Subject: Air monitors for dairy barns, request before tender

We are the regional agency for farming and the environment. From next year we must report what dairy barns give off, so we need a barn air monitor that hangs above the cubicles and reports by radio on our 868 MHz network every five minutes. We expect to order 1,000 a year for three years.

It has to measure ammonia from 0.5 to 50 ppm, hydrogen sulphide from 0.1 to 10 ppm, methane from 5 to 100 ppm, carbon dioxide up to 5,000 ppm, and temperature and humidity. The air is dusty and damp, with flies, dripping condensation and ammonia, at -10 to 35 °C. Barns are hosed down at low pressure.

The posts are timber, 320 x 120 mm, free on all sides, and we may not drill or nail them. On the post the unit may be 340 mm high and 250 mm wide, and may stand out 220 mm from the wide face, its cable not counted. It may weigh 3.5 kg. The mounting must carry 110 N, and survive someone pulling outward on the unit's top edge with 200 N.

Each post has a 12 V supply that can give 2 A, ending in an M12 A-coded connector. A unit may draw 9 W. It must keep measuring for three hours when the supply fails.

One person on a ladder must be able to change whatever clogs, ages or goes flat, with a screwdriver and without dropping screws among the cows. We lock units with padlocks that have a 5 mm shackle. Inspectors want to see whether a unit is wet inside without unlocking it.

As a public buyer we cannot depend on one maker for replacement gas sensors. Price weighs most in the award. We aim for 900 euros a unit, with tooling included.

---

X runs up along the box from its middle, Y across it toward the hinges, and Z from its back to its lid.

**1. What the post has to hold**

Two loads count: 110 N along the post, and a 200 N pull at the top rim. The pull acts 259.5 mm above the lower feet, and the feet are 246 mm apart. The two upper feet therefore take 200 × 259.5 / 246 = 211 N, or 106 N each.

**2. Moving the air past the sensors**

Membranes on the outer face would be simplest, but drips, dust and the hose would reach them. A vented box without a fan depends on draughts, and a closed winter barn has few. I draw air down through a duct instead: in at the top, through a fleece filter, past the sensors, and out at the bottom, which is also the drain.

A standard 60 mm fan should pass about 1.5 l/s, an estimate to be tested. The waist is about 66 x 68 mm, so the air moves at 1,500,000 / 4,490 = 330 mm/s. At an estimated 27 Pa the air takes 0.04 W. Even at 10 % efficiency and 4,000 rpm that needs 1 mN m, and the motor is rated at 2 mN m. The impeller sits directly on the motor, on two sealed ball bearings.

End screens with 2 mm holes keep flies out.

**3. Giving water one way to run**

The box leans 12 degrees, face down. The duct's front wall, the deck, is then its low wall, and water runs along it to the bottom.

- Mounted flat, the box would stand out only about 135 mm, but the water would have no chosen side.
- At 20 degrees it would stand out 218 mm, which all but uses up the 220 mm.
- At 12 degrees it stands out 187 mm.

The sensors pass through this low wall, because only from the front can they be reached on the post. That is a trade-off. I protect them with a roof-shaped baffle under the filter and a 2.5 mm drawn lip round each port.

**4. Holding on without a hole in the timber**

Two oak wedges, 7 to 65 mm deep, set the lean. A 12.7 x 0.6 mm stainless worm-drive band crosses their front faces and closes round the post. The thick ends are up, so a wedge that slips down tightens the band.

From the wedges to the post's corner the band runs back 59 mm over a length of 77 mm. A tension of 400 N therefore presses with 2 × 400 × 59 / 77 = 610 N. With friction of 0.3 that holds 180 N. Beside each slot the band has 6.2 x 0.6 mm of steel in all, so it carries 400 / 3.7 = 108 MPa in front, and about twice that at the worm.

Glass-filled nylon feet join box and wedges and leave 6.5 mm for the band to pass.

**5. A case that pays for its tool**

A catalogue box needs no tool, but it needs both windows machined, and ledges, posts and pegs added as extra pieces. At 1,000 a year for three years, the 900 euro aim favours our own moulded ASA case with these built in. It has 3 mm walls, 1 degree of draft and a ribbed rim. Slides form the end windows. The side-wall holes lie across the draw and are drilled in a jig.

The lid is clear polycarbonate, so inspectors see in. A tongue on the case presses 1.6 mm into the 5 mm foam gasket.

**6. Sealing a duct that drops in from the front**

Square duct ends would scrape their foam seals all the way down. These ends slant 21 degrees from Z, like a keystone's. The 4 mm seals are squeezed by 1.3 mm, and only over the last 1.3 / sin 21° = 3.6 mm of travel.

The duct is a moulded ASA trough. A 1.2 mm stainless deck closes it onto a foam ring, and the screw ears stand 2 mm above the rim to set the squeeze. All gaskets that face the air are free of silicone, whose vapour can foul sensors.

**7. Sensors that several makers can replace**

Ammonia and sulphide use 20 mm, 4-series plug-in cells. They resolve 0.3 and 0.02 ppm. The climate probe reaches 36 mm into the stream. Methane at a few ppm needs a long optical path, so a bought infrared module, which also reads carbon dioxide, lies beside the duct's waist with its snout through the wall.

**8. Living within 9 W**

The 5 V loads take at most 0.8 A, or 4 W. Charging at 0.5 A and up to 6.9 V takes 3.5 W. At 85 % efficiency the inlet sees 7.5 / 0.85 = 8.8 W, so a faster charger would break the limit. The 3.2 Ah lithium iron phosphate pack gives 0.7 A for 3.2 / 0.7 = 4.6 hours when new. The 1 A inlet fuse can be opened by the 2 A supply.

The pack charges only from 0 to 40 °C, so without heat it would stay flat after an outage in frost until the barn warms. A 3.5 W heating film with a thermal cut-out therefore lies under its wrap. The power board switches it on only while the 12 V supply is live and the charger rests, so the inlet stays at 8.8 W. The pack's 154 cm² lose about 0.12 W per kelvin, an estimate, so the film can hold it 3.5 / 0.12 = 29 K above the air. It warms the pack to 10 °C, which at -10 °C takes 20 K, and then the charger runs until the pack is back near 0 °C. At a mean 15 K above the air the pack loses 1.8 W, about half of the film's heat. Film and charger then share the time about evenly, and a full charge takes about 13 hours instead of 3.2 / 0.5 = 6.4.

**9. Work on a ladder**

- Two snap latches free the lid. Its leaning hinge line lets it rest about 78 degrees open.
- The filter pulls out by its rubber grip.
- The sensor head lifts off after two plugs and two captive screws, and its cells then pull out. The methane module's lead crosses in front of the lower screw and has to be pushed aside.
- The battery comes out after one plug and one captive screw. The lower clamp's lip keeps the pack meanwhile.
- The fan comes out on its bracket once filter and head are off, after four plugs, the deck's eight captive screws and the bracket's two. Loose, these would be ten screws above the cows. The deck's screws run into wire thread inserts, which are slim enough for the duct's 6.4 mm ears, and are loosened in turn, a little each time.
- Padlock eyes with 6 mm holes stand between the latches.

**10. Leads**

Supply, battery, fan, methane module and controller harness end in keyed plugs. The battery's plug has six ways for its four cores, because a four-way plug would also fit the fan's socket. They run beside the head and under the lid. The antenna's coaxial lead has a slack loop, and the antenna is stuck behind the plastic wall.

**Making**

- Case, lid, latches, feet, duct: injection moulded, with draft. The duct's methane port is drilled, and its eight screw ears are tapped for the thread inserts.
- Filter bung: moulded EPDM.
- Tray, fan bracket, filter frame, battery clamps: laser-cut 304, folded where needed.
- Screens, deck, head cover: punched. Screens and cover are folded and coated, and the deck gets drawn lips.
- Collars: sawn and mitred aluminium box section, anodised.
- Wedges: routed and drilled oak.
- Gaskets, fleece and label: die cut.
- Pins: headed and knurled wire.
- Boards: FR4, varnished except at contacts.
- Bought: fan, battery, sensors, antenna, breather, band, connectors, fasteners.

**Assembly**

1. Press nuts, standoffs and captive screws into the sheet parts. Bond collars and gaskets to the screens.
2. Fit feet, supply plug, breather, screens and antenna to the case.
3. Build lower battery clamp, duct with its thread inserts, fan and methane module on the tray, add the end seals, and screw the tray in.
4. Screw the power board to the deck, and the deck to the duct.
5. Build and test the sensor head, and fix it on the deck.
6. Fit battery, upper clamp, plugs and filter.
7. Pin on the lid and then the latches. Add the label.
8. In the barn, fix the wedges to the feet and close the band round wedges and post.

**Check against the request**

- Size on the post: met, at about 302 mm high, 219 mm wide and 187 mm out. The width leaves out the band, which has to go round the post.
- Mass: met by budget, 2.85 kg (box 2.4, wedges and band 0.45).
- 110 N: 180 N by calculation, if 400 N of tension reach the wedges. At friction of 0.3 the post's corners take half of the worm's pull, so it has to give about 790 N. Its torque, and the tension left when the timber dries, have to be worked out. Friction on wet timber is to be tested.
- 200 N pull: each upper foot screw sees 106 × 38 / 10 = 400 N, about 7 MPa in the boss's thread. The whole path is to be tested.
- Post undrilled: met.
- Gas ranges: covered by the sensors' class figures, accuracy to be tested. Ammonia at 0.5 ppm is close to the 0.3 ppm resolution, which is 60 % of such a reading: the buyer must say what error is allowed, or a finer cell be found. Temperature and humidity: covered by the probe, to 0.3 K and 2 % RH.
- Five-minute reports and radio range: to be tested in a barn.
- 12 V, 2 A, M12: met. 9 W: 8.8 W by calculation at an assumed efficiency, a thin margin to be measured. If it is exceeded, charger and film must be turned down.
- Three hours: 4.6 by calculation for a new, full pack. Not shown cold and aged, when it must still give 3 × 0.7 = 2.1 Ah: to be tested, and a larger pack fitted if it can't.
- -10 to 35 °C: met by calculation for charging in frost, as the film can lift the pack 29 K above the air and 20 K are needed. Its effect at -10 °C has to be tested. At 35 °C the box's own heat may warm the pack by only 5 K before charging stops; that rise has to be worked out. The rest is to be tested.
- Dust, flies, damp and hose: to be tested. About a twentieth of the air may pass beside the filter's bung. The lid's ageing in ammonia, which attacks polycarbonate, also needs a test, and the lid another clear plastic if it crazes.
- Service without loose screws: met for filter, gas cells, probe, battery and fan, though the upper battery clamp comes off in the hand. Missed for the infrared module: its two screws are loose, and its snout has to move back 10 mm to clear the duct, where the supply plug leaves 8 mm. Room for the snout, and captive screws that still let the module slide, have to be worked out. Missed too for the breather, which can clog: it takes a spanner, and its loose nut sits deep between the module and the case's wall. It must become a vent changed by hand from outside.
- Padlock: met. View inside: met for the electronics' room only; the steel deck hides the duct. Does the buyer need to see into the duct, which carries damp barn air anyway?
- Gas sensors from several makers: met for ammonia and sulphide by the 4-series size. Missed for methane and carbon dioxide, whose module has no such common size. A second maker's module must be found, and tray, port and plug made to take either.
- 900 euros: not costed. The moulded case, die-cut seals and standard fan serve it; the tools are the main outlay. Parts, work and tools have to be costed before the release.

**Next**

1. Work out how the infrared module comes out on the post, how a second maker's module fits and how the breather is changed by hand from outside, and draw in all three changes, which the model that follows doesn't have yet.
2. Hold its release until all three are in and the unit is costed.
3. Ask the buyer about the duct and the allowed ammonia error before the release too, because the answers can change the deck and the cell.

design.py (build123d, millimetres) builds the pieces and their assembly, and ends with product, the parts list, where each made piece names the folder of its shop programs. Its other words: bodies: what moves as one, the first standing still; joins: how the copies of a body hold; joints: a tree, each at 0 in the pose drawn; after: joints that move first; holds_by: the pair that keeps a setting, or hand, or load; flexible: thin and springy; stops: copies that meet at the end of a range; cables: drawn only; order: each copy with the way it comes from, and how far; show: about six seconds of the product at work; stands: false if it is held, hung or bolted down; mounted: what a wall, door or bench holds; comes_out: pulls right out; bends: pressed aside as the other moves; carries: the load of its use; yearly: how many are made in a year; spec: the ratings, loads, sizes and flows of such a product; drives: what moves each axis. Part 1 of 2:

FILE: design.py
"""Barn air monitor: a latched enclosure with a clear lid, strapped to a post on two oak wedges."""
from math import atan2, cos, degrees, hypot, radians, sin, tan

from build123d import *


# Box coordinates: X up along the box, Y across it toward the hinges, Z from its back to its lid.
TILT = 12
CENTRE_HEIGHT = 160

# Case
CASE_L, CASE_W, CASE_D, CASE_R = 273, 172, 88, 6.5
WALL, DRAFT, BACK_EDGE_R, INNER_EDGE_R, ROOT_R = 3, 1, 2.5, 1.5, 0.7
RIM_W, RIM_H, SKIRT = 7, 8, 2
RIB, RIB_PITCH, END_RIBS, SIDE_RIBS = 1.6, 20, 8, 14
TONGUE_IN, TONGUE_OUT, TONGUE_H = 1.6, 3.6, 2.6
WINDOW_W, WINDOW_H, WINDOW_R, WINDOW_Z = 144, 56, 3, 48
EYE_Y, EYE_R, EYE_ROOT, EYE_HOLE = -98, 6.5, 24, 6
STUD_D, STUD_H, STUD_PITCH = 7, 1.5, 30
BOSS_D, BOSS_TOP, PILOT_D, PILOT_DEPTH = 8, 11, 2.8, 9.5
LABEL_L, LABEL_W, LABEL_R, LABEL_T, LABEL_X, LABEL_Z = 33, 69, 2, 0.2, -13.5, 38

# Lid, gasket, hinges and latches
LID_GAP, LID_RIM_H, LID_TOP, LID_WALL, LID_DRAFT, LID_EDGE_R = 1, 7, 121, 2.5, 3, 4
LID_Z = CASE_D + LID_GAP
GASKET_W, GASKET_T, GROOVE_DEPTH = 5, 5, 5
LATCH_X, LATCH_Y, LATCH_Z = 88.5, -95, 99.5
LATCH_W, LATCH_L, LATCH_T, LATCH_BARREL, LATCH_KNEE, LATCH_FLARE, LATCH_TIP_R = 27.5, 43, 2.5, 7, 21, 3.5, 4.5
LATCH_DRAFT, NOTCH_W, BEAD = 0.6, 30, 1
HOOK_REACH, HOOK_T, BARB, BARB_RAMP = 7.5, 2.2, 0.8, 35
HINGE_Y = 98
CHEEK_T, CHEEK_R, CHEEKS = 2.5, 4, (-24.75, -15.25, 15.25, 24.75)
KNUCKLE_T, KNUCKLES = 3, (-12.25, 0, 12.25)
PIN_SEAT, PIN_FREE = 3, 3.15
PIN_D, PIN_L, PIN_CHAMFER, PIN_HEAD, PIN_KNURL = 2.9, 52, 0.3, (4.6, 1), (3.05, 3.5)
LID_PRESSED, LID_HANGING, LID_OPEN, LATCH_OPEN = -0.3, 78, 226.5, 203.3

# Feet, wedges and band
FOOT_X, FOOT_W, FOOT_T, FOOT_WALL, FOOT_SEAT = 123, 20, 6.5, 2.5, 4.5
FOOT_IN, FOOT_PEG, FOOT_OUT, PEG_D = 68, 78, 96, 4
WEDGE_LOW, WEDGE_HIGH, WEDGE_TIP, WEDGE_T, WEDGE_R = -135, 144, 7, 27, 4
WEDGE_PILOT, WEDGE_PILOT_DEPTH = 3, 28
BOLT_SEAT, BOLT_SLOT_L, BOLT_SLOT_W = 5.5, 12, 7.2  # keeps an M4 hexagon head from turning
BAND_X, BAND_W, BAND_T, BAND_PITCH, BAND_SLOT = 78, 12.7, 0.6, 2.5, (1.2, 6.5)
POST_W, POST_D, POST_BEVEL, WORM_Y = 320, 120, 8, -110

# Screens, collars and filter
SCREEN_T, SCREEN_H, SCREEN_LEG, SCREEN_R = 1, 74, 22, 3
SCREEN_SCREWS, SCREEN_SCREW_IN = (-28, 25.5), 14
MESH_D, MESH_PITCH, MESH_COUNT = 2, (3.5, 3), (40, 18)
SCREEN_PLAY, LEDGE_Y, LEDGE_T = 0.4, 50, 2  # play to each side wall; the ribs that a screen stands on
SCREEN_GASKET, SCREEN_GASKET_T, SCREEN_GAP = (154, 68), 3, 2
COLLAR, COLLAR_WALL, COLLAR_L, SLANT = (150, 60), 3, 14, 20
SEAL, SEAL_WEB, SEAL_T, SEAL_GAP = (152, 66), 5, 4, 2.7
FRAME, FRAME_DEPTH, FRAME_WINDOW, FRAME_PITCH = (138, 62), 11, (38, 46), 42
PAD, PAD_T, FILTER_X, FILTER_SLOT = (136, 60), 12, 83.5, (14.5, 141)
BUNG_SQUEEZE, BUNG_NECK, BUNG_DEPTH, BUNG_LEAD, BUNG_SHOULDER, BUNG_WALL, BUNG_GRIP = 0.3, 2, 6, 15, 4, 2.5, (50, 14)

# Head cover
COVER_L, COVER_W, COVER_TOP, COVER_T, COVER_R = 96, 110, 116.5, 1, 1
COVER_FOOT, COVER_SCREW, COVER_NOTCH = 12, (54, 48), (40, 27)
VENT_D, VENT_PITCH, VENT_ROWS, VENT_COLUMNS, VENT_DROP = 1.2, 2.4, 8, 36, 13

# Tray, duct, deck and fan
SHEET_T, SHEET_R, SHEET_CORNER = 1.2, 1.5, 3
TRAY_L, TRAY_W, TRAY_SCREW, TRAY_NOTCH, TOE_SLOT = 164, 158, (63, 69), (84, 9), 3
TRAY_PEG, TRAY_PEG_H, DUCT_PEG, BRACKET_PEG_Y, DOWEL_D, DOWEL_H = (45, -47), 15, (55, 0), 25, 3, 4
SPIGOT_D, SPIGOT_HOLE = 7, 7.2
DUCT_WALL, DUCT_RIM, DUCT_TOP, DUCT_R = 2, 80, 82, 10
DUCT_NECK, DUCT_MOUTH, FAN_ROOM = (54, 35), (78, 76), 12  # the waist is longer toward the fan
LAND_X, LAND_W, BRIDGE_X, BRIDGE_T, BRIDGE_SCREW = 102, 4, 110, 1.5, (119.5, 50)
DUCT_SCREW_X, DUCT_SCREW_Y = (50, -73), 15
RAIL_T, RAIL_TOP, RAIL_W, RAIL_GAP, RAIL_LEAD = 1.3, 78, 7, 12.5, (0.9, 8)
BAFFLE_APEX, BAFFLE_TIP, BAFFLE_T = 78, (68, 24), 2.6
EAR, EAR_D, EAR_H, EAR_RIB, EAR_PILOT = (60.5, 57), 6.4, 10, 2.5, 3.7
INSERT_L, INSERT_DOWN = 4.5, 0.6  # the wire thread insert in each ear, and how far it sits below the ear's top
LEAD_X, LEAD_NOTCH, LEAD_R, FAN_LEAD_Y = -22, 6, 12, 17
DECK_WAIST, DECK_MOUTH, DECK_END, DECK_CORNER = (52, 56), (76, 79), 126, 4
STRIP_W, STRIP_T = 6, 3
FAN, FAN_T, FAN_HOLES, FAN_BORE, FAN_X, FAN_Z = 60, 25, 50, 57, -59, 48.5  # 60 mm fan standard
BRACKET_W, BRACKET_H, BRACKET_FOOT = 62, 65.4, 20  # water on the deck runs past the bulkhead's edge
CAPTIVE_HOLE, M3_CLEAR, TAPPING_CLEAR, M4_CLEAR, M3_CLINCH, M4_CLINCH = 3.2, 3.4, 4, 4.5, 4.2, 5.4
WASHER_T = 0.5

# Electrics
BOARD_T, BOARD_R, BOARD_HOLE = 1.6, 3, 3.2
HEAD_BOARD, SENSOR_BOARD, HEAD_SCREW = (84, 96), (92, 96), (37, 42)
POWER_BOARD, POWER_SCREW, POWER_X = (100, 50), (45, 20.5), -86.5  # it lies across the deck
LOW_STANDOFF, BLIND_THREAD, HIGH_STANDOFF, SPACER, SPACER_STUD = 8, 4.5, 16, 11, 5
GAS_X, GAS_D, GAS_H, GAS_PINS = (3, -22), 20, 16.6, (13.5, (45, 135, 270))  # 4-series cell: its pins' circle and angles
PROBE_X, PROBE_D, PROBE_H, PROBE_PINS = 35, 12, 40, (7, (0, 75, 180, 285))
CELL_PIN, CELL_SOCKET, CELL_FLANGE, CELL_HOLE = (1.5, 4.3), (2.3, 5), (2.8, 0.4), 2.4  # diameters and lengths
PORT_PLAY, PORT_LIP, RING_W, RING_T, RING_HUG = 0.5, 2.5, 5, 5, 0.25
METHANE, METHANE_AT, METHANE_SCREW, METHANE_LUG, METHANE_LEAD = (80, 30, 35), (-3, 52), 45, 3, (-34, 61)
SNOUT_X, SNOUT_Z, SNOUT_D, SNOUT_L = 18, 30, 18, 12
HEADER_AT, HARNESS_X = (-22, 33), -8
COAX_AT, COAX_H, COAX_L, COAX_PITCH, COAX_HOLE = (13, 43), 6, 19.5, 2.54, 1.6  # SMA
SOCKET_X, SUPPLY_Y, FAN_SOCKET_Y, METHANE_SOCKET_Y, XH_PITCH, SOCKET_H, PLUG_H = -68, 33, 13, -11, 2.5, 7, 9.8  # JST XH
BATTERY, BATTERY_Y, BATTERY_SEAT, BATTERY_LEAD_X = (74, 19, 68), -71, 4, -18
CUSHION, CUSHION_T, CUSHION_X = (24, 14), 6, 20
FENCE_X, FENCE_Y, FENCE_D, FENCE_HOLE, FENCE_H, FENCE_RIB_Y = 24, -59, 5, 6, 28, -81
CLAMP_W, CLAMP_IN, CLAMP_LIP, CLAMP_SCREW, CLAMP_END, CLAMP_TOE = 14, 37.2, 8, 47, 57, (6, 7)
INLET_X, INLET_Z, INLET_HOLE, INLET_THREAD = -24, 28, 20.5, 10  # M20 x 1.5 in the hinges' wall
BREATHER_X, BREATHER_HOLE = 24, 12.2  # M12 x 1.5 beside it
ANTENNA_X, ANTENNA_Z, COAX_LOOP_X = 20, 64, 55
LOOM_Y, LOOM_Z, HARNESS_Y = 70, 113, 76  # the leads' ways beside the head and under the lid

TRAY_TOP = BOSS_TOP + SHEET_T
DUCT_FLOOR = TRAY_TOP + DUCT_WALL
DECK_TOP = DUCT_TOP + SHEET_T
COVER_H = COVER_TOP - DECK_TOP
POWER_TOP = DUCT_TOP + LOW_STANDOFF + BOARD_T
CONTROLLER_TOP = COVER_TOP - HIGH_STANDOFF
SENSOR_BACK = CONTROLLER_TOP - BOARD_T - SPACER
SENSOR_FACE = SENSOR_BACK - BOARD_T
BATTERY_TOP = TRAY_TOP + BATTERY_SEAT + BATTERY[2]
LEAD_Z = DUCT_RIM - LEAD_NOTCH / 2
FILTER_T = SHEET_T + PAD_T
SLOT_X = FILTER_X + FILTER_T / 2
RIM_Y = CASE_W / 2 + RIM_W
BEAD_Z = CASE_D - WALL - BEAD
BAND_OFF = WEDGE_TIP + (BAND_X - WEDGE_LOW) * sin(radians(TILT))
ON_BASE = (Align.CENTER, Align.CENTER, Align.MIN)
HANGING = (Align.CENTER, Align.CENTER, Align.MAX)
FLIP = Rot(180, 0, 0)


def corners(x, y, about=(0, 0)):
    return [(about[0] + i * x, about[1] + j * y) for i in (1, -1) for j in (-1, 1)]


def lean(z):
    """How far the case's walls have drawn in at this depth."""
    return (CASE_D - z) * tan(radians(DRAFT))


def both_funnels(upper):
    """These points of the upper funnel on the hinges' side, and their like in the other three quarters, anticlockwise."""
    side = [*upper[::-1], *[(-x - FAN_ROOM, y) for x, y in upper]]
    return side + [(x, -y) for x, y in side[::-1]]


DUCT_SCREWS = [(x, side * DUCT_SCREW_Y) for x in DUCT_SCREW_X for side in (-1, 1)]
TRAY_PEGS = [(side * TRAY_PEG[0], TRAY_PEG[1]) for side in (1, -1)]
BRACKET_PEGS = [(DUCT_SCREW_X[1], side * BRACKET_PEG_Y) for side in (1, -1)]
EARS = both_funnels([EAR])
DECK_SCREWS = EARS + corners(*BRIDGE_SCREW)
COVER_SCREWS, COVER_PEGS = ([(side * COVER_SCREW[0], side * hand * COVER_SCREW[1]) for side in (1, -1)] for hand in (-1, 1))
CLAMP_SCREWS = [(side * CLAMP_SCREW, BATTERY_Y) for side in (1, -1)]
FENCE = [(side * FENCE_X, FENCE_Y) for side in (1, -1)]
POWER_SCREWS = corners(*POWER_SCREW[::-1], (POWER_X, 0))
METHANE_SCREWS = [(METHANE_AT[0] + side * METHANE_SCREW, METHANE_AT[1]) for side in (1, -1)]
CELLS = [*[(x, GAS_D, GAS_PINS) for x in GAS_X], (PROBE_X, PROBE_D, PROBE_PINS)]
CELL_SOCKETS = [Pos(x, 0) * Rot(0, 0, turn) * Pos(circle / 2, 0) for x, _, (circle, turns) in CELLS for turn in turns]
COAX_LEGS = [(0, 0), *corners(COAX_PITCH, COAX_PITCH)]
SCREEN_HALF = CASE_W / 2 - WALL - lean(WINDOW_Z) - SCREEN_PLAY
WINDOWS = [Rot(0, 0, turn) * Pos(CASE_L / 2 - WALL - lean(WINDOW_Z), 0, WINDOW_Z) * Rot(0, 0, -90) * Rot(90 - DRAFT, 0, 0) for turn in (0, 180)]
SCREENS = [window * Pos(0, 0, SCREEN_GAP) for window in WINDOWS]
DUCT_ENDS = [screen * Pos(0, 0, SCREEN_T + COLLAR_L) * Rot(-SLANT, 0, 0) * Pos(0, 0, SEAL_GAP) for screen in SCREENS]
SCREEN_LEGS = {side: Pos(side * SCREEN_HALF, 0) * Rot(0, 0, -side * DRAFT) for side in (1, -1)}
LEG_HOLES = [leg * Pos(0, y, SCREEN_SCREW_IN) * Rot(0, side * 90, 0) for side, leg in SCREEN_LEGS.items() for y in SCREEN_SCREWS]
SIDE_HOLES = [screen * hole * Pos(0, 0, SCREEN_PLAY) for screen in SCREENS for hole in LEG_HOLES]
INLET, VENT = (Pos(x, CASE_W / 2 - lean(INLET_Z), INLET_Z) * Rot(-90 - DRAFT, 0, 0) for x in (INLET_X, BREATHER_X))
SNOUT = Pos(SNOUT_X, METHANE_AT[1] - METHANE[1] / 2, SNOUT_Z) * Rot(90, 0, 0)

# Middle lines of the folded sections
BRACKET_LINE = [(-SHEET_T / 2, BRACKET_H), (-SHEET_T / 2, SHEET_T / 2), (-BRACKET_FOOT, SHEET_T / 2)]
CLAMP_H = BATTERY_SEAT + BATTERY[2] + SHEET_T / 2
CLAMP_LINE = [(CLAMP_IN - CLAMP_LIP, CLAMP_H), (CLAMP_IN + SHEET_T / 2, CLAMP_H), (CLAMP_IN + SHEET_T / 2, SHEET_T / 2), (CLAMP_END, SHEET_T / 2), (CLAMP_END, -CLAMP_TOE[1])]
CLAMP_HEEL = CLAMP_END - 3 * SHEET_T
CLAMP_BEND = CLAMP_END - SHEET_T / 2 - SHEET_R
FRAME_LINES = [[(-half, FRAME_DEPTH), (-half, SHEET_T / 2), (half, SHEET_T / 2), (half, FRAME_DEPTH)] for half in ((size - SHEET_T) / 2 for size in FRAME)]
COVER_END = [((COVER_L - COVER_T) / 2, COVER_H - COVER_T / 2), ((COVER_L - COVER_T) / 2, COVER_T / 2), (COVER_L / 2 + COVER_FOOT, COVER_T / 2)]
COVER_SIDE = [((COVER_W - COVER_T) / 2, COVER_H - COVER_T / 2), ((COVER_W - COVER_T) / 2, 0)]
COVER_ALONG = [(-x, z) for x, z in reversed(COVER_END)] + COVER_END
COVER_ACROSS = [(-y, z) for y, z in reversed(COVER_SIDE)] + COVER_SIDE
VENT_BLOCKS = [(k - 1.5) * VENT_COLUMNS / 4 * VENT_PITCH for k in range(4)]


def outline(grow, z):
    """The case's outline at its mouth, grown all round, at depth z."""
    with BuildSketch(Plane.XY.offset(z)) as plan:
        RectangleRounded(CASE_L + 2 * grow, CASE_W + 2 * grow, CASE_R + grow)
    return plan.sketch


def eye_outline(z):
    with BuildSketch(Plane.XY.offset(z)) as plan:
        with BuildLine():
            arc = CenterArc((0, EYE_Y), EYE_R, 210, 120)
            Polyline(arc @ 1, (EYE_ROOT / 2, 1 - RIM_Y), (-EYE_ROOT / 2, 1 - RIM_Y), arc @ 0)
        make_face()
    return plan.sketch


def folded(line, thickness, radius, plane):
    """The section of a sheet folded along this middle line."""
    with BuildLine() as middle:
        FilletPolyline(*line, radius=radius + thickness / 2)
    sides = [middle.wire().offset_2d(thickness / 2, side=side, closed=False) for side in (Side.LEFT, Side.RIGHT)]
    with BuildSketch(plane) as section:
        with BuildLine():
            add(sides)
            for end in (line[0], line[-1]):
                Line(*[side.vertices().sort_by_distance(end)[0] for side in sides])
        make_face()
    return section.sketch


def drafted_plate(profile, thickness, parting):
    """An upright plate of this YZ profile that thins both ways from the mould's parting."""
    with BuildPart() as plate:
        with BuildSketch(Plane.XY.offset(parting)):
            Rectangle(thickness, 2 * CASE_W)
        extrude(amount=20, taper=DRAFT / 2, both=True)
        extrude(profile, amount=thickness, both=True, mode=Mode.INTERSECT)
    return plate.part


def knuckle():
    with BuildSketch(Plane.YZ) as profile:
        with BuildLine():
            arc = CenterArc((HINGE_Y, LID_Z), CHEEK_R, 0, 180)
            Polyline(arc @ 1, (HINGE_Y - CHEEK_R - 0.1, CASE_D), (RIM_Y - 1, CASE_D), (RIM_Y - 1, CASE_D - RIM_H + 0.5), (RIM_Y + 1, CASE_D - RIM_H + 0.5),
                     (HINGE_Y + CHEEK_R - 1, LID_Z - CHEEK_R), (HINGE_Y + CHEEK_R + 0.1, CASE_D), arc @ 0)
        make_face()
    return drafted_plate(profile.sketch, KNUCKLE_T, CASE_D)


def hinge_cheek():
    root = CASE_W / 2 - 2
    with BuildSketch(Plane.YZ) as profile:
        with BuildLine():
            arc = CenterArc((HINGE_Y, LID_Z), CHEEK_R, 180, 220)
            Polyline(arc @ 1, (root, LID_Z + 18), (root, LID_Z), arc @ 0)
        make_face()
    return drafted_plate(profile.sketch, CHEEK_T, LID_Z)


def latch_cheek():
    root = 1.5 - CASE_W / 2
    with BuildSketch(Plane.YZ) as profile:
        with BuildLine():
            arc = CenterArc((LATCH_Y, LATCH_Z), CHEEK_R, 90, 90)
            Polyline(arc @ 1, (LATCH_Y - CHEEK_R - 0.2, LID_Z), (root, LID_Z), (root, LATCH_Z + CHEEK_R), arc @ 0)
        make_face()
    return drafted_plate(profile.sketch, CHEEK_T, LID_Z)


def screen_ledge():
    """A rib that the screen stands on; the ramp of its stop presses the screen onto its gasket."""
    seat, back = -SCREEN_H / 2, SCREEN_T + 0.1
    on_screen = [(seat - 9, -SCREEN_GAP - 1), (seat, -SCREEN_GAP - 1), (seat, back), (seat + 1.5, back + 0.1), (seat + 5.5, back + 2), (seat + 5.5, back + 4), (seat - 9, back + 6)]
    with BuildSketch(Plane.YZ) as profile:
        Polygon(*[(p.X, p.Z) for p in ((SCREENS[0] * Pos(0, y, z)).position for y, z in on_screen)], align=None)
    return Rot(0, 0, -90) * drafted_plate(profile.sketch, LEDGE_T, 0)


def peg(d, high):
    """A moulded pilot with a lead-in."""
    with BuildPart() as pilot:
        with BuildSketch(Plane.XZ):
            tip = d / 2 - high * tan(radians(DRAFT))
            Polygon((0, 0), (d / 2, 0), (tip, high - 1), (tip - 0.6, high), (0, high), align=None)
        revolve(axis=Axis.Z)
    return pilot.part


def window_core(window, reach=2 * WALL):
    """What an end window leaves free, drafted outward from the wall's inner face."""
    with BuildPart() as core:
        with BuildSketch(Plane(window)):
            RectangleRounded(WINDOW_W, WINDOW_H, WINDOW_R)
        extrude(amount=-reach, taper=-3 * DRAFT)
    return core.part


def make_case(drilled=True):
    hinge, ledge, pilot, post, windows = knuckle(), screen_ledge(), peg(PEG_D, TRAY_PEG_H), peg(FENCE_D, FENCE_H), [window_core(window) for window in WINDOWS]
    with BuildPart() as case:
        # Rim: a flange with a skirt, ribbed from behind
        extrude(outline(RIM_W, CASE_D), amount=-RIM_H, taper=DRAFT)
        extrude(outline(RIM_W - SKIRT, CASE_D - RIM_H), amount=RIM_H - WALL, taper=DRAFT, mode=Mode.SUBTRACT)
        with BuildSketch(Plane.XY.offset(CASE_D - WALL)):
            with GridLocations(0, RIB_PITCH, 1, END_RIBS):
                Rectangle(CASE_L + 2 * RIM_W - SKIRT, RIB)
        extrude(amount=WALL + 0.5 - RIM_H, taper=DRAFT)
        with BuildSketch(Plane.XY.offset(CASE_D - WALL)):
            ribs = [(k - (SIDE_RIBS - 1) / 2) * RIB_PITCH for k in range(SIDE_RIBS)]
            with Locations([(x, 0) for x in ribs if abs(abs(x) - LATCH_X) > NOTCH_W / 2]):
                Rectangle(RIB, 2 * RIM_Y - SKIRT)
        extrude(amount=WALL + 0.5 - RIM_H, taper=DRAFT)
        # At each latch the skirt is cut back to a bead
        with BuildSketch(Plane.XY.offset(CASE_D - RIM_H)):
            with Locations((LATCH_X, -RIM_Y), (-LATCH_X, -RIM_Y)):
                Rectangle(NOTCH_W, 4 * SKIRT)
        extrude(amount=RIM_H - WALL - BEAD, taper=DRAFT, mode=Mode.SUBTRACT)
        # Body and sealing tongue
        extrude(outline(0, CASE_D), amount=-CASE_D, taper=DRAFT)
        fillet(case.faces().sort_by(Axis.Z)[0].edges(), BACK_EDGE_R)
        extrude(outline(TONGUE_OUT, CASE_D), amount=TONGUE_H, taper=10)
        extrude(outline(TONGUE_IN, CASE_D + TONGUE_H), amount=-TONGUE_H, taper=10, mode=Mode.SUBTRACT)
        extrude(outline(-WALL, CASE_D), amount=WALL - CASE_D, taper=DRAFT, mode=Mode.SUBTRACT)
        fillet(case.edges().filter_by_position(Axis.Z, WALL - 0.01, WALL + 0.01), INNER_EDGE_R)
        add(windows, mode=Mode.SUBTRACT)
        # Padlock eye and hinge knuckles
        extrude(eye_outline(CASE_D), amount=-WALL, taper=DRAFT)
        with Locations((0, EYE_Y, CASE_D)):
            Hole(EYE_HOLE / 2, WALL)
        with Locations([(side * LATCH_X + x, 0) for side in (1, -1) for x in KNUCKLES]):
            add(hinge)
        with Locations((0, HINGE_Y, LID_Z)):
            Cylinder(PIN_FREE / 2, CASE_L, rotation=(0, 90, 0), mode=Mode.SUBTRACT)
        # Standing studs, gate pad and the feet's pegs
        with BuildSketch():
            with GridLocations(2 * FOOT_X, STUD_PITCH, 2, 3):
                Circle(STUD_D / 2)
            Circle(STUD_D / 2)
            with Locations(corners(FOOT_X, FOOT_PEG)):
                Circle(PEG_D / 2)
        extrude(amount=-STUD_H, taper=3 * DRAFT)
        # Blind bosses for the feet and the tray
        with BuildSketch(Plane.XY.offset(WALL)):
            with Locations(corners(FOOT_X, FOOT_IN) + corners(*TRAY_SCREW)):
                Circle(BOSS_D / 2)
        extrude(amount=BOSS_TOP - WALL, taper=DRAFT)
        with Locations([Pos(x, y) * FLIP for x, y in corners(FOOT_X, FOOT_IN)] + [Pos(x, y, BOSS_TOP) for x, y in corners(*TRAY_SCREW)]):
            CounterSinkHole(PILOT_D / 2, PILOT_D / 2 + 0.5, PILOT_DEPTH)
        # The battery lies between two ribs and two posts
        with BuildSketch(Plane.XY.offset(WALL)):
            with Locations([(x, FENCE_RIB_Y) for x, _ in FENCE]):
                Rectangle(WALL, 2, align=(Align.CENTER, Align.MAX))
        extrude(amount=FENCE_H, taper=DRAFT)
        with Locations([(x, y, WALL) for x, y in FENCE]):
            add(post)
        # Ledges for the screens and pegs for the tray
        with Locations([Rot(0, 0, turn) * Pos(0, y) for turn in (0, 180) for y in (-LEDGE_Y, LEDGE_Y)]):
            add(ledge)
        with Locations([(x, y, WALL) for x, y in TRAY_PEGS]):
            add(pilot)
        if drilled:
            for places, d in (([INLET], INLET_HOLE), ([VENT], BREATHER_HOLE), (SIDE_HOLES, M4_CLEAR)):
                with Locations(places):
                    Hole(d / 2, WALL + 1)
    return case.part


def make_lid():
    cheeks = [hinge_cheek(), latch_cheek()]
    with BuildPart() as lid:
        extrude(outline(RIM_W, LID_Z), amount=LID_RIM_H, taper=DRAFT)
        fillet(lid.faces().sort_by(Axis.Z)[-1].edges(), 1)
        extrude(outline(0, LID_Z + LID_RIM_H), amount=LID_TOP - LID_Z - LID_RIM_H, taper=LID_DRAFT)
        fillet(lid.faces().sort_by(Axis.Z)[-1].edges(), LID_EDGE_R)
        with Locations([(side * LATCH_X + x, 0) for side in (1, -1) for x in CHEEKS]):
            add(cheeks)
        # Gasket groove between two lips, then the room
        extrude(outline(GASKET_W + 0.2, LID_Z), amount=GROOVE_DEPTH, taper=DRAFT, mode=Mode.SUBTRACT)
        extrude(outline(-0.1, LID_Z + GROOVE_DEPTH), amount=-GROOVE_DEPTH, taper=DRAFT)
        extrude(outline(0.2 - LID_WALL, LID_Z), amount=LID_TOP - LID_WALL - LID_Z, taper=LID_DRAFT, mode=Mode.SUBTRACT)
        fillet(lid.edges().filter_by_position(Axis.Z, LID_TOP - LID_WALL - 0.01, LID_TOP - LID_WALL + 0.01), INNER_EDGE_R)
        extrude(eye_outline(LID_Z), amount=WALL, taper=DRAFT)
        with Locations((0, EYE_Y, LID_Z)):
            Hole(EYE_HOLE / 2, WALL)
        with Locations((0, HINGE_Y, LID_Z), (0, LATCH_Y, LATCH_Z)):
            Cylinder(PIN_SEAT / 2, CASE_L, rotation=(0, 90, 0), mode=Mode.SUBTRACT)
    return lid.part


def make_lid_gasket():
    with BuildPart() as gasket:
        extrude(outline(GASKET_W, 0), amount=GASKET_T)
        extrude(outline(0, 0), amount=GASKET_T, mode=Mode.SUBTRACT)
    return gasket.part


def make_latch():
    """Z is the pin, +X faces the case. The gasket holds the barb behind the rim's bead; a finger cams it free over its ramp."""
    inner, shelf, bead = 0.5, BEAD_Z - LATCH_Z, SKIRT - RIM_Y - LATCH_Y
    outer, ramp = inner - LATCH_T, BARB / tan(radians(BARB_RAMP))
    with BuildPart() as latch:
        with BuildSketch():
            with BuildLine():
                Polyline((inner, -LATCH_KNEE), (inner + 1, shelf - HOOK_T), (HOOK_REACH, shelf - HOOK_T), (HOOK_REACH, shelf - 0.4),
                         (bead + 0.6 + ramp, shelf + BARB), (bead + 0.1 + ramp, shelf + BARB), (bead + 0.1, shelf),
                         (inner, shelf), (inner, 0), (outer, 0), (outer, -LATCH_KNEE))
                for x in (inner, outer):
                    TangentArc((x, -LATCH_KNEE), (x - LATCH_FLARE, -LATCH_L - 1), tangent=(0, -1))
                Line((inner - LATCH_FLARE, -LATCH_L - 1), (outer - LATCH_FLARE, -LATCH_L - 1))
            make_face()
            Circle(LATCH_BARREL / 2)
        extrude(amount=LATCH_W / 2, taper=LATCH_DRAFT, both=True)
        # Rounded finger end
        with BuildSketch(Plane.YZ) as face:
            Polygon((-LATCH_L, 0), (0.2 - LATCH_L, -LATCH_W / 2), (LATCH_BARREL, -LATCH_W / 2), (LATCH_BARREL, LATCH_W / 2), (0.2 - LATCH_L, LATCH_W / 2), align=None)
            fillet(face.vertices().group_by(Axis.X)[1], LATCH_TIP_R)
        extrude(amount=2 * HOOK_REACH, both=True, mode=Mode.INTERSECT)
        with BuildSketch():
            Circle(PIN_FREE / 2)
        extrude(amount=LATCH_W / 2, taper=-LATCH_DRAFT, both=True, mode=Mode.SUBTRACT)
    return latch.part


def pin_profile():
    r, half, (head, high), (knurl, long) = PIN_D / 2, PIN_L / 2, PIN_HEAD, PIN_KNURL
    return [(0, -half), (r - PIN_CHAMFER, -half), (r, 2 * PIN_CHAMFER - half), (r, half - long - PIN_CHAMFER), (knurl / 2, half - long), (knurl / 2, half),
            (head / 2, half), (head / 2, half + high - PIN_CHAMFER), (head / 2 - PIN_CHAMFER, half + high), (0, half + high)]


def make_pin():
    """Hangs by its head; the crests of the knurl below it bite into the first cheek."""
    with BuildPart() as pin:
        with BuildSketch(Plane.XZ):
            Polygon(*pin_profile(), align=None)
        revolve(axis=Axis.Z)
    return pin.part


def make_foot():
    """Z = 0 lies on the case, with the case's screw at the origin; cored from the wedge's side."""
    reach, peg = FOOT_OUT - FOOT_IN, FOOT_PEG - FOOT_IN
    with BuildPart() as foot:
        with BuildSketch():
            SlotCenterPoint((reach / 2, 0), (reach, 0), FOOT_W)
        extrude(amount=FOOT_T, taper=DRAFT)
        with BuildSketch(Plane.XY.offset(FOOT_T)):
            SlotCenterPoint((reach / 2, 0), (reach, 0), FOOT_W - 2 * FOOT_WALL)
        extrude(amount=FOOT_WALL - FOOT_T, taper=DRAFT, mode=Mode.SUBTRACT)
        fillet(foot.edges().filter_by_position(Axis.Z, FOOT_WALL - 0.01, FOOT_WALL + 0.01), ROOT_R)
        for x, top, hole in ((0, FOOT_SEAT, TAPPING_CLEAR), (reach, FOOT_T, M4_CLEAR)):
            with BuildSketch(Plane.XY.offset(FOOT_WALL)):
                with Locations((x, 0)):
                    Circle(hole / 2 + FOOT_WALL)
            extrude(amount=top - FOOT_WALL, taper=DRAFT)
            with BuildSketch():
                with Locations((x, 0)):
                    Circle(hole / 2)
            extrude(amount=top, taper=-DRAFT, mode=Mode.SUBTRACT)
        with Locations((peg, 0)):
            Hole(PEG_D / 2 + 0.1)
    return foot.part


def wedge_corners():
    """Lower front, lower back, upper back, upper front; the case's side is Y = 0."""
    deep = WEDGE_TIP + (WEDGE_HIGH - WEDGE_LOW) * sin(radians(TILT))
    behind = lambda x, depth: (x - depth * sin(radians(TILT)), -depth * cos(radians(TILT)))
    return [(WEDGE_LOW, 0), behind(WEDGE_LOW, WEDGE_TIP), behind(WEDGE_HIGH, deep), (WEDGE_HIGH, 0)]


def make_wedge():
    with BuildPart() as wedge:
        with BuildSketch() as side:
            Polygon(*wedge_corners(), align=None)
            fillet(side.vertices().sort_by(Axis.Y)[0], WEDGE_R)
        extrude(amount=WEDGE_T / 2, both=True)
        with Locations(Plane.XZ):
            with Locations((FOOT_X, 0)):
                Hole(WEDGE_PILOT / 2, WEDGE_PILOT_DEPTH)
            with Locations((-FOOT_X, 0)):
                Hole(M4_CLEAR / 2)
        with BuildSketch(Plane.XZ.offset(BOLT_SEAT)):
            with Locations((-FOOT_X, 0)):
                SlotOverall(BOLT_SLOT_L, BOLT_SLOT_W, rotation=90)
        extrude(amount=WEDGE_TIP, mode=Mode.SUBTRACT)
    return wedge.part


def make_band():
    """The post's face is X = 0. The band lies flat on the post and on the wedges, and twists between them."""
    edge, half = FOOT_OUT + WEDGE_T / 2 + 2, POST_W / 2
    span = Vector(BAND_OFF + POST_BEVEL, half - edge)
    way = span.normalized() * 6
    slope = Plane(Pos(-BAND_OFF, 0) * Rot(0, -TILT, 0) * Pos(-BAND_T / 2, 0))
    front = [(way.X, -edge - way.Y), (0, -edge), (0, edge), (way.X, edge + way.Y)]
    back = [(POST_BEVEL - way.X, way.Y - half), (POST_BEVEL, -half), (POST_D, -half), (POST_D, half), (POST_BEVEL, half), (POST_BEVEL - way.X, half - way.Y)]
    runs = [((-BAND_OFF, -edge), back[1]), (back[1], back[2]), (back[2], (POST_D, WORM_Y - 8))]
    with BuildPart() as band:
        on_wedges = extrude(folded(front, BAND_T, 4, slope), amount=BAND_W / 2, both=True)
        on_post = extrude(folded(back, BAND_T, 4, Plane.XY), amount=BAND_W / 2, both=True)
        for end in (0, -1):
            loft([on_wedges.faces().sort_by_distance(slope.from_local_coords(front[end]))[0], on_post.faces().sort_by_distance(back[end])[0]], ruled=True)
        for (x0, y0), (x1, y1) in runs:
            with Locations(Pos((x0 + x1) / 2, (y0 + y1) / 2) * Rot(0, 0, degrees(atan2(y1 - y0, x1 - x0)))):
                with GridLocations(BAND_PITCH, 0, int(hypot(x1 - x0, y1 - y0) / BAND_PITCH) - 2, 1):
                    Box(BAND_SLOT[0], 5, BAND_SLOT[1], mode=Mode.SUBTRACT)
        # Worm housing behind the post
        with BuildSketch(Plane.XZ.offset(-WORM_Y)):
            with Locations((POST_D + 1.5, 0)):
                Rectangle(3, BAND_W + 2)
            with Locations((POST_D + 5.5, 0)):
                Circle(5)
                Circle(4, mode=Mode.SUBTRACT)
        extrude(amount=8, both=True)
    return band.part


def make_worm_screw():
    with BuildPart() as screw:
        Cylinder(3.95, 16)
        with Locations((0, 0, 8.5), (0, 0, -8.5)):
            Cylinder(5, 1)
        with BuildSketch(Plane.XY.offset(9)):
            RegularPolygon(4, 6, major_radius=False)
        extrude(amount=5)
        with Locations((0, 0, 14)):
            Box(10, 1.2, 4, mode=Mode.SUBTRACT)
    return screw.part


def make_label():
    with BuildPart() as label:
        with BuildSketch():
            RectangleRounded(LABEL_L, LABEL_W, LABEL_R)
        extrude(amount=LABEL_T)
    return label.part


def mesh_holes():
    (dx, dy), (columns, rows) = MESH_PITCH, MESH_COUNT
    return [((i - (columns - 1) / 2 + j % 2 / 2 - 1 / 4) * dx, (j - (rows - 1) / 2) * dy) for j in range(rows) for i in range(columns)]


def make_screen():
    """A perforated channel; its legs follow the draft of the case's sides."""
    bend = SCREEN_R + SCREEN_T + 0.5
    edge = Wire.make_polygon([(leg * Pos(-side * bend, side * y)).position for side, leg in SCREEN_LEGS.items() for y in (-SCREEN_H / 2, SCREEN_H / 2)])
    web = Face(edge, [Wire.make_circle(MESH_D / 2, Plane((x, y, 0))) for x, y in mesh_holes()])
    with BuildPart() as screen:
        for side, leg in SCREEN_LEGS.items():
            line = [(-side * bend, SCREEN_T / 2), (-side * SCREEN_T / 2, SCREEN_T / 2), (-side * SCREEN_T / 2, SCREEN_LEG)]
            extrude(folded(line, SCREEN_T, SCREEN_R, Plane(leg * Rot(90, 0, 0))), amount=SCREEN_H / 2, both=True)
        with Locations(LEG_HOLES):
            Hole(M4_CLINCH / 2, 2 * SCREEN_T)
        extrude(web, amount=SCREEN_T)
    return screen.part


def make_head_cover():
    bends = 2 * (COVER_R + COVER_T)
    with BuildPart() as cover:
        extrude(folded(COVER_ALONG, COVER_T, COVER_R, Plane.XZ), amount=(COVER_W - bends) / 2, both=True)
        extrude(folded(COVER_ACROSS, COVER_T, COVER_R, Plane.YZ), amount=(COVER_L - bends) / 2, both=True)
        for places, d in ((COVER_SCREWS, CAPTIVE_HOLE), (COVER_PEGS, M3_CLEAR), (corners(*HEAD_SCREW), M3_CLINCH)):
            with Locations(places):
                Hole(d / 2)
        with Locations((0, COVER_W / 2)):
            Box(COVER_NOTCH[0], bends, COVER_NOTCH[1], align=ON_BASE, mode=Mode.SUBTRACT)
        for turn, across, blocks in ((0, COVER_W, VENT_BLOCKS), (90, COVER_L, VENT_BLOCKS), (180, COVER_W, VENT_BLOCKS[::3]), (270, COVER_L, VENT_BLOCKS)):
            with BuildSketch(Plane.XZ.rotated((0, 0, turn)).offset(across / 2)):
                with Locations([(x, COVER_H - VENT_DROP) for x in blocks]):
                    with GridLocations(VENT_PITCH, VENT_PITCH, VENT_COLUMNS // 4, VENT_ROWS):
                        Circle(VENT_D / 2)
        extrude(amount=-COVER_T, mode=Mode.SUBTRACT)
    return cover.part


def foam_frame(outside, inside, thickness):
    with BuildPart() as frame:
        with BuildSketch():
            RectangleRounded(*outside, SHEET_CORNER)
            RectangleRounded(*inside, SHEET_CORNER, mode=Mode.SUBTRACT)
        extrude(amount=thickness)
    return frame.part


def make_screen_gasket():
    return foam_frame(SCREEN_GASKET, (WINDOW_W, WINDOW_H), SCREEN_GASKET_T)


def make_duct_seal():
    return foam_frame(SEAL, [size - 2 * SEAL_WEB for size in SEAL], SEAL_T)


def make_collar():
    """A slice of box section behind a screen. Its mitred end is the seat that the duct drops onto."""
    with BuildPart() as collar:
        with BuildSketch():
            Rectangle(*COLLAR)
            Rectangle(*[size - 2 * COLLAR_WALL for size in COLLAR], mode=Mode.SUBTRACT)
        extrude(amount=2 * COLLAR_L)
        split(bisect_by=Plane(Pos(0, 0, COLLAR_L) * Rot(-SLANT, 0, 0)), keep=Keep.BOTTOM)
    return collar.part


def make_filter_frame():
    """A drawer: a shallow pan with three windows, in which the pad lies."""
    bends = 2 * (SHEET_R + SHEET_T)
    with BuildPart() as frame:
        for line, plane, across in zip(FRAME_LINES, (Plane.XZ, Plane.YZ), FRAME[::-1]):
            extrude(folded(line, SHEET_T, SHEET_R, plane), amount=(across - bends) / 2, both=True)
        with BuildSketch():
            with GridLocations(FRAME_PITCH, 0, 3, 1):
                RectangleRounded(*FRAME_WINDOW, SHEET_CORNER)
        extrude(amount=SHEET_T, mode=Mode.SUBTRACT)
    return frame.part


def make_filter_pad():
    with BuildPart() as pad:
        with BuildSketch():
            RectangleRounded(*PAD, 1)
        extrude(amount=PAD_T)
    return pad.part


def make_filter_bung():
    """The drawer's front. Z = 0 is its shoulder, which is wider than the deck's slot, so that the filter goes in one way only."""
    neck = [size + 2 * BUNG_SQUEEZE for size in FILTER_SLOT]
    with BuildPart() as bung:
        with BuildSketch():
            RectangleRounded(*[size + 2 * BUNG_SHOULDER for size in FILTER_SLOT], SHEET_CORNER + BUNG_SHOULDER)
        extrude(amount=BUNG_WALL, taper=3 * DRAFT)
        with BuildSketch():
            RectangleRounded(*neck, SHEET_CORNER + BUNG_SQUEEZE)
        extrude(amount=-BUNG_NECK)
        extrude(bung.faces().sort_by(Axis.Z)[0], amount=BUNG_DEPTH - BUNG_NECK, taper=BUNG_LEAD)
        # Hollow, so that the neck gives; the grip stands in the hollow
        with BuildSketch(Plane.XY.offset(BUNG_WALL)):
            RectangleRounded(*[size - 2 * BUNG_WALL for size in neck], 1)
        extrude(amount=-BUNG_DEPTH, taper=2 * DRAFT, mode=Mode.SUBTRACT)
        with BuildSketch(Plane.XY.offset(BUNG_WALL - BUNG_DEPTH)):
            RectangleRounded(BUNG_WALL + 1, BUNG_GRIP[0], 1)
        extrude(amount=BUNG_DEPTH + BUNG_GRIP[1], taper=DRAFT)
    return bung.part


def make_tray():
    with BuildPart() as tray:
        with BuildSketch() as plan:
            Rectangle(TRAY_L, TRAY_W)
            # The notch passes the nuts of supply plug and breather
            with Locations((0, TRAY_W / 2)):
                Rectangle(TRAY_NOTCH[0], 2 * TRAY_NOTCH[1], mode=Mode.SUBTRACT)
            fillet(plan.vertices(), SHEET_CORNER)
            # Slots for the toes of the battery clamps; each begins where its toe's bend does
            with Locations([(side * (CLAMP_BEND + TOE_SLOT / 2), BATTERY_Y) for side in (1, -1)]):
                Rectangle(TOE_SLOT, CLAMP_TOE[0] + 0.3, mode=Mode.SUBTRACT)
        extrude(amount=SHEET_T)
        for places, d in ((corners(*TRAY_SCREW) + TRAY_PEGS, TAPPING_CLEAR), ([(0, 0)], SPIGOT_HOLE), ([DUCT_PEG], M3_CLEAR),
                          (FENCE, FENCE_HOLE), (DUCT_SCREWS + CLAMP_SCREWS + METHANE_SCREWS, M3_CLINCH)):
            with Locations(places):
                Hole(d / 2)
    return tray.part


def hourglass(z, grow=0):
    """The duct's plan, as long as the case: a waist between two mouths."""
    with BuildSketch(Plane.XY.offset(z)) as plan:
        Polygon(*both_funnels([DUCT_NECK, DUCT_MOUTH, (CASE_L / 2, DUCT_MOUTH[1])]), align=None)
        fillet(plan.vertices().filter_by_position(Axis.X, -BRIDGE_X, BRIDGE_X), DUCT_R)
        if grow:
            offset(amount=grow)
    return plan.sketch


def duct_room():
    """The air's way between the two bridges, and the notch for the grommet of the fan's lead. It narrows where the walls carry the end seals."""
    inside, y = hourglass(0, -DUCT_WALL), DUCT_MOUTH[1]
    quarter = [(BRIDGE_X, y - LAND_W), (LAND_X, y - LAND_W), (LAND_X - 2 * LAND_W, y)]
    half = quarter + [(-x, y) for x, y in quarter[::-1]]
    with BuildPart() as room:
        with BuildSketch(Plane.XY.offset(DUCT_RIM)):
            Polygon(*half, *[(-x, -y) for x, y in half], align=None)
            add(inside, mode=Mode.INTERSECT)
        extrude(amount=DUCT_FLOOR - DUCT_RIM, taper=DRAFT)
        fillet(room.faces().sort_by(Axis.Z)[0].edges(), ROOT_R)
        with BuildSketch(Plane.XY.offset(DUCT_RIM)):
            with Locations((LEAD_X, DUCT_NECK[1])):
                Rectangle(LEAD_NOTCH, 4 * DUCT_WALL)
        extrude(amount=-LEAD_NOTCH, taper=3 * DRAFT)
        for end in DUCT_ENDS:
            split(bisect_by=Plane(end))
    return room.part


def duct_end():
    """The sill of the upper end, and the way under its bridge, whose ramp lets water run out."""
    low, high = ((DUCT_ENDS[0] * Pos(0, side * (SEAL[1] / 2 - SEAL_WEB))).position for side in (-1, 1))
    half = DUCT_MOUTH[1] - LAND_W
    with BuildPart() as sill:
        with BuildSketch(Plane.XZ):
            root = low.X - (low.Z - DUCT_FLOOR + 1) * tan(radians(SLANT + DRAFT))
            Polygon((root - DUCT_WALL, DUCT_FLOOR - 1), (root + DUCT_WALL, DUCT_FLOOR - 1), (low.X + DUCT_WALL, low.Z), (low.X - DUCT_WALL, low.Z), align=None)
        extrude(amount=half + DUCT_WALL, both=True)
    with BuildPart() as way:
        with BuildSketch(Plane.XY.offset(DUCT_RIM)):
            Rectangle(CASE_L, 2 * half)
        extrude(amount=low.Z - DUCT_RIM, taper=-DRAFT)
        with BuildSketch(Plane.XZ):
            Polygon((BRIDGE_X - 1, low.Z), (DECK_END, low.Z), (DECK_END, high.Z), (high.X, high.Z + 0.5), (BRIDGE_X - 1, DUCT_RIM - BRIDGE_T), align=None)
        extrude(amount=CASE_W / 2, both=True, mode=Mode.INTERSECT)
    return sill.part, way.part


def filter_rails():
    """The filter's channel, along both walls and across the floor. Behind its lead-in the upper rail squeezes the pad, which keeps the pan tight on the lower one."""
    root, upper, knee = DUCT_FLOOR - 1, FILTER_X + RAIL_GAP, RAIL_TOP - RAIL_LEAD[1]
    flank = lambda x, side, *depths: [(x + side * (DUCT_RIM - z) * tan(radians(DRAFT / 2)), z) for z in depths]
    with BuildPart() as rails:
        with BuildSketch(Plane.XZ):
            Polygon(*flank(FILTER_X, 1, root, RAIL_TOP), *flank(FILTER_X - RAIL_T, -1, RAIL_TOP, root), align=None)
            Polygon(*flank(upper + RAIL_T, 1, root, RAIL_TOP), (upper + RAIL_LEAD[0], RAIL_TOP), *flank(upper, -1, knee, root), align=None)
        extrude(amount=DUCT_MOUTH[1] - DUCT_WALL + 0.4, both=True)
        # The air's window through both rails
        with BuildSketch(Plane.XY.offset(DUCT_FLOOR + RAIL_W)):
            with Locations((FILTER_X + RAIL_GAP / 2, 0)):
                Rectangle(2 * RAIL_GAP, FRAME[0] - 2 * RAIL_W)
        extrude(amount=RAIL_TOP - DUCT_FLOOR, taper=-DRAFT, mode=Mode.SUBTRACT)
    return rails.part


def roof_outline(grow=0):
    (x, y), apex = BAFFLE_TIP, BAFFLE_APEX
    with BuildSketch() as plan:
        Polygon((x, -y), (apex, 0), (x, y), (x - BAFFLE_T, y), (apex - BAFFLE_T, 0), (x - BAFFLE_T, -y), align=None)
        if grow:
            offset(amount=grow, kind=Kind.INTERSECTION)
            fillet(plan.vertices(), 1)
    return plan.sketch


def make_duct(drilled=True):
    """A trough that the deck closes. Its ends slant like a keystone's, so that their seals meet the collars only in the last 4 mm."""
    room, (sill, way), rails, roof = duct_room(), duct_end(), filter_rails(), roof_outline()
    dowel, long_dowel, spigot = peg(DOWEL_D, DOWEL_H), peg(DOWEL_D, 2 * DOWEL_H), peg(SPIGOT_D, DOWEL_H)
    with BuildPart() as duct:
        extrude(hourglass(DUCT_RIM), amount=TRAY_TOP - DUCT_RIM, taper=DRAFT)
        # Ribs that carry the ears
        with BuildSketch(Plane.XY.offset(DUCT_RIM)):
            with Locations([Pos(x, y) * Rot(0, 0, 0 if x > 0 else 180) for x, y in EARS]):
                Rectangle(EAR_H, EAR_RIB, align=(Align.MIN, Align.CENTER))
            with Locations([Pos(x, y) * Rot(0, 0, 0 if x > 0 else 90) for x, y in COVER_PEGS]):
                Rectangle(2 * EAR_H, EAR_RIB, align=(Align.MIN, Align.CENTER))
        extrude(amount=1 - EAR_H, taper=DRAFT)
        add(room, mode=Mode.SUBTRACT)
        with PolarLocations(0, 2):
            add(way, mode=Mode.SUBTRACT)
            add(sill)
        for end in DUCT_ENDS:
            split(bisect_by=Plane(end))
        # Ears for the deck's screws and pegs; they stand above the rim and set the gasket's squeeze
        for places, reach in ((DECK_SCREWS, -EAR_H), (COVER_PEGS, -1), (DECK_SCREWS + COVER_PEGS, DUCT_TOP - DUCT_RIM)):
            with BuildSketch(Plane.XY.offset(DUCT_RIM)):
                with Locations(places):
                    Circle(EAR_D / 2)
            extrude(amount=reach, taper=DRAFT)
        with Locations([(x, y, DUCT_TOP) for x, y in DECK_SCREWS]):
            CounterSinkHole(EAR_PILOT / 2, EAR_PILOT / 2 + 0.4, EAR_H)
        # Pegs for deck and head, for the fan's bracket, and with a spigot into the tray
        with Locations([(x, y, DUCT_TOP) for x, y in COVER_PEGS]):
            add(long_dowel)
        with Locations([Pos(x, y, DUCT_FLOOR) for x, y in BRACKET_PEGS] + [Pos(*DUCT_PEG, TRAY_TOP) * FLIP]):
            add(dowel)
        with Locations(Pos(0, 0, TRAY_TOP) * FLIP):
            add(spigot)
        add(rails)
        # A roof under the filter sheds drops to the sides of the sensors
        with BuildSketch(Plane.XY.offset(DUCT_FLOOR)):
            add(roof)
        extrude(amount=DUCT_RIM - DUCT_FLOOR, taper=DRAFT / 2)
        with Locations([(x, y, DUCT_FLOOR) for x, y in DUCT_SCREWS]):
            Hole(M3_CLEAR / 2, DUCT_WALL)
        if drilled:
            with Locations(SNOUT):
                Hole(SNOUT_D / 2 + PORT_PLAY, SNOUT_L)
    return duct.part


def make_deck_gasket():
    """One closed ring on the duct's walls and bridges."""
    outer, inner = (hourglass(0, (side * STRIP_W - DUCT_WALL) / 2) for side in (1, -1))
    with BuildPart() as gasket:
        for plan, end, mode in ((outer, BRIDGE_X + STRIP_W, Mode.ADD), (inner, BRIDGE_X, Mode.SUBTRACT)):
            with BuildSketch() as edge:
                Rectangle(2 * end, CASE_W)
                add(plan, mode=Mode.INTERSECT)
                rows = edge.vertices().group_by(Axis.X)
                fillet(rows[0] + rows[-1], 1)
            extrude(amount=STRIP_T, mode=mode)
    return gasket.part


def make_roof_gasket():
    plan = roof_outline((STRIP_W - BAFFLE_T) / 2)
    with BuildPart() as gasket:
        extrude(plan, amount=STRIP_T)
    return gasket.part


def deck_outline():
    funnels, (x, y) = both_funnels([DECK_WAIST, DECK_MOUTH]), (DECK_END, DECK_MOUTH[1])
    end = [(x - DECK_CORNER, -y), (x, DECK_CORNER - y), (x, y - DECK_CORNER), (x - DECK_CORNER, y)]
    return end + funnels[:4] + [(-x, -y) for x, y in end] + funnels[4:]


def make_deck():
    with BuildPart() as deck:
        with BuildSketch():
            Polygon(*deck_outline(), align=None)
            with Locations((SLOT_X, 0)):
                RectangleRounded(*FILTER_SLOT, SHEET_CORNER, mode=Mode.SUBTRACT)
        extrude(amount=SHEET_T)
        # The deck is the duct's low wall: each sensor's port has a drawn lip that leads water round it
        for x, d, _ in CELLS:
            with Locations((x, 0)):
                Cylinder(d / 2 + PORT_PLAY + SHEET_T / 2, PORT_LIP, align=HANGING)
                Hole(d / 2 + PORT_PLAY)
        with Locations(DECK_SCREWS):
            Hole(CAPTIVE_HOLE / 2)
        with Locations(COVER_PEGS):
            Hole(M3_CLEAR / 2)
        with Locations(POWER_SCREWS + COVER_SCREWS):
            Hole(M3_CLINCH / 2)
    return deck.part


def make_sensor_seal():
    """It hugs each sensor's barrel and fills the gap between board and deck, so that no pocket is left behind the ports."""
    low, high = GAS_X[1] - GAS_D / 2 - RING_W, PROBE_X + PROBE_D / 2 + RING_W
    with BuildPart() as seal:
        with BuildSketch():
            with Locations(((low + high) / 2, 0)):
                RectangleRounded(high - low, GAS_D + 2 * RING_W, GAS_D / 2)
        extrude(amount=RING_T)
        for x, d, _ in CELLS:
            with Locations((x, 0)):
                Hole(d / 2 - RING_HUG)
    return seal.part


def make_snout_seal():
    with BuildPart() as seal:
        Cylinder(SNOUT_D / 2 + RING_W, SEAL_T, align=ON_BASE)
        Hole(SNOUT_D / 2 - RING_HUG)
    return seal.part

def make_fan_bracket():
    """A bulkhead across the duct; the fan lies on X = 0."""
    with BuildPart() as bracket:
        extrude(folded(BRACKET_LINE, SHEET_T, SHEET_R, Plane.XZ), amount=BRACKET_W / 2, both=True)
        with Locations(Pos(0, 0, FAN_Z - DUCT_FLOOR) * Rot(0, 90, 0)):
            Hole(FAN_BORE / 2, SHEET_T)
            with GridLocations(FAN_HOLES, FAN_HOLES, 2, 2):
                Hole(M4_CLINCH / 2, SHEET_T)
        for places, d in ((DUCT_SCREWS[2:], CAPTIVE_HOLE), (BRACKET_PEGS, M3_CLEAR)):
            with Locations([(x - FAN_X, y) for x, y in places]):
                Hole(d / 2, SHEET_T)
    return bracket.part


def make_battery_clamp():
    """One at each end of the pack, clocked by a toe in the tray. The lower one stays on: it is the ledge and lip that keep the pack while it is changed."""
    with BuildPart() as clamp:
        extrude(folded(CLAMP_LINE, SHEET_T, SHEET_R, Plane.XZ), amount=CLAMP_W / 2, both=True)
        with Locations([(CLAMP_HEEL, side * (CLAMP_TOE[0] + CLAMP_W) / 2) for side in (1, -1)]):
            Box(CLAMP_W, CLAMP_W, 3 * CLAMP_TOE[1], align=(Align.MIN, Align.CENTER, Align.CENTER), mode=Mode.SUBTRACT)
        with Locations((CLAMP_SCREW, 0)):
            Hole(CAPTIVE_HOLE / 2, SHEET_T)
    return clamp.part


def make_battery_cushion():
    with BuildPart() as cushion:
        with BuildSketch():
            RectangleRounded(*CUSHION, SHEET_CORNER)
        extrude(amount=CUSHION_T)
    return cushion.part


def bare_board(size, screw):
    with BuildPart() as board:
        with BuildSketch():
            RectangleRounded(*size, BOARD_R)
        extrude(amount=BOARD_T)
        with Locations(corners(*screw)):
            Hole(BOARD_HOLE / 2)
    return board.part


def make_power_board():
    return bare_board(POWER_BOARD, POWER_SCREW)


def make_sensor_board():
    blank = bare_board(SENSOR_BOARD, HEAD_SCREW)
    with BuildPart() as board:
        add(blank)
        with Locations(CELL_SOCKETS):
            Hole(CELL_HOLE / 2)
    return board.part


def make_controller_board():
    blank = bare_board(HEAD_BOARD, HEAD_SCREW)
    with BuildPart() as board:
        add(blank)
        with Locations(COAX_AT), Locations(COAX_LEGS):
            Hole(COAX_HOLE / 2)
    return board.part


# Bought units
def make_fan_frame():
    """Blows toward -Z; four struts carry the stator and its bearing tube."""
    with BuildPart() as frame:
        with BuildSketch():
            RectangleRounded(FAN, FAN, 4)
            Circle(FAN_BORE / 2, mode=Mode.SUBTRACT)
        extrude(amount=FAN_T)
        with BuildSketch():
            Circle(14)
            with PolarLocations(FAN_BORE / 4 + 1, 4, 45):
                Rectangle(FAN_BORE / 2, 2.5)
        extrude(amount=3)
        Cylinder(11, 20, align=ON_BASE)
        with Locations((0, 0, 20)):
            Hole(1.55, 16)
        with GridLocations(FAN_HOLES, FAN_HOLES, 2, 2):
            Hole(M4_CLEAR / 2)
    return frame.part


def make_fan_rotor():
    with BuildPart() as rotor:
        for blade in range(7):
            with BuildSketch(Plane.YZ.rotated((0, 0, blade * 360 / 7)).offset(10)):
                with Locations((0, 14)):
                    Rectangle(21, 1, rotation=50)
        extrude(amount=FAN_BORE / 2)
        Cylinder(FAN_BORE / 2 - 1, FAN_T, align=ON_BASE, mode=Mode.INTERSECT)
        with Locations((0, 0, 4)):
            Cylinder(14, 20, align=ON_BASE)
            Cylinder(11.5, 16.1, align=ON_BASE, mode=Mode.SUBTRACT)
            Cylinder(1.5, 20, align=ON_BASE)
        fillet(rotor.edges().sort_by(Axis.Z)[-1], 1)
    return rotor.part


def plug_in_sensor(d, high, pins):
    """A barrel on keyed pins, with a membrane in its face."""
    circle, turns = pins
    with BuildPart() as sensor:
        Cylinder(d / 2, high, align=ON_BASE)
        chamfer(sensor.edges().filter_by(GeomType.CIRCLE), 0.5)
        with Locations((0, 0, high)):
            Hole(d / 2 - 2, 0.3)
        with Locations([Rot(0, 0, turn) * Pos(circle / 2, 0) for turn in turns]):
            Cylinder(CELL_PIN[0] / 2, CELL_PIN[1], align=HANGING)
    return sensor.part


def make_gas_sensor():
    return plug_in_sensor(GAS_D, GAS_H, GAS_PINS)


def make_climate_probe():
    return plug_in_sensor(PROBE_D, PROBE_H, PROBE_PINS)


def make_cell_socket():
    """Z = 0 lies on the board; its spring fingers grip the pin's tip."""
    with BuildPart() as socket:
        Cylinder(CELL_FLANGE[0] / 2, CELL_FLANGE[1], align=ON_BASE)
        Cylinder(CELL_SOCKET[0] / 2, CELL_SOCKET[1], align=HANGING)
        CounterBoreHole(CELL_PIN[0] / 2 - 0.02, CELL_PIN[0] / 2 + 0.15, CELL_PIN[1] - 1.5, CELL_PIN[1])
    return socket.part


def make_methane_sensor():
    """The optical cell in its housing, with a lug at each end; air diffuses in through the membrane on its snout."""
    with BuildPart() as sensor:
        with BuildSketch():
            RectangleRounded(*METHANE[:2], 2)
        extrude(amount=METHANE[2])
        with BuildSketch():
            SlotCenterToCenter(2 * METHANE_SCREW, 9)
        extrude(amount=METHANE_LUG)
        with GridLocations(2 * METHANE_SCREW, 0, 2, 1):
            Hole(M3_CLEAR / 2)
        with Locations(Pos(*METHANE_AT, TRAY_TOP).inverse() * SNOUT):
            Cylinder(SNOUT_D / 2, SNOUT_L, align=ON_BASE)
        chamfer(sensor.edges().sort_by(Axis.Y)[0], 1)
    return sensor.part


def make_battery():
    """Four 18650 cells side by side, with their protection board and heating film under the wrap."""
    with BuildPart() as battery:
        with BuildSketch():
            RectangleRounded(*BATTERY[:2], 8)
        extrude(amount=BATTERY[2])
        fillet(battery.faces().filter_by(Axis.Z).edges(), 2)
    return battery.part


def make_socket(ways):
    """JST XH shroud, with the slot that keys its plug."""
    with BuildPart() as socket:
        Box(ways * XH_PITCH + 2.4, 5.75, SOCKET_H, align=ON_BASE)
        with BuildSketch(Plane.XY.offset(2)):
            Rectangle(ways * XH_PITCH + 0.9, 4.2)
            with Locations((0, 2.5)):
                Rectangle(1.6, 1)
        extrude(amount=SOCKET_H, mode=Mode.SUBTRACT)
    return socket.part


def make_plug(ways):
    with BuildPart() as plug:
        with BuildSketch(Plane.XY.offset(2)):
            Rectangle(ways * XH_PITCH + 0.9, 4.24)  # a friction fit in its shroud
            with Locations((0, 2.4)):
                Rectangle(1.4, 0.8)
        extrude(amount=PLUG_H - 2)
        with Locations((0, 0, PLUG_H)):
            Box(ways * XH_PITCH + 2.3, 4.2, 1, align=HANGING)
    return plug.part
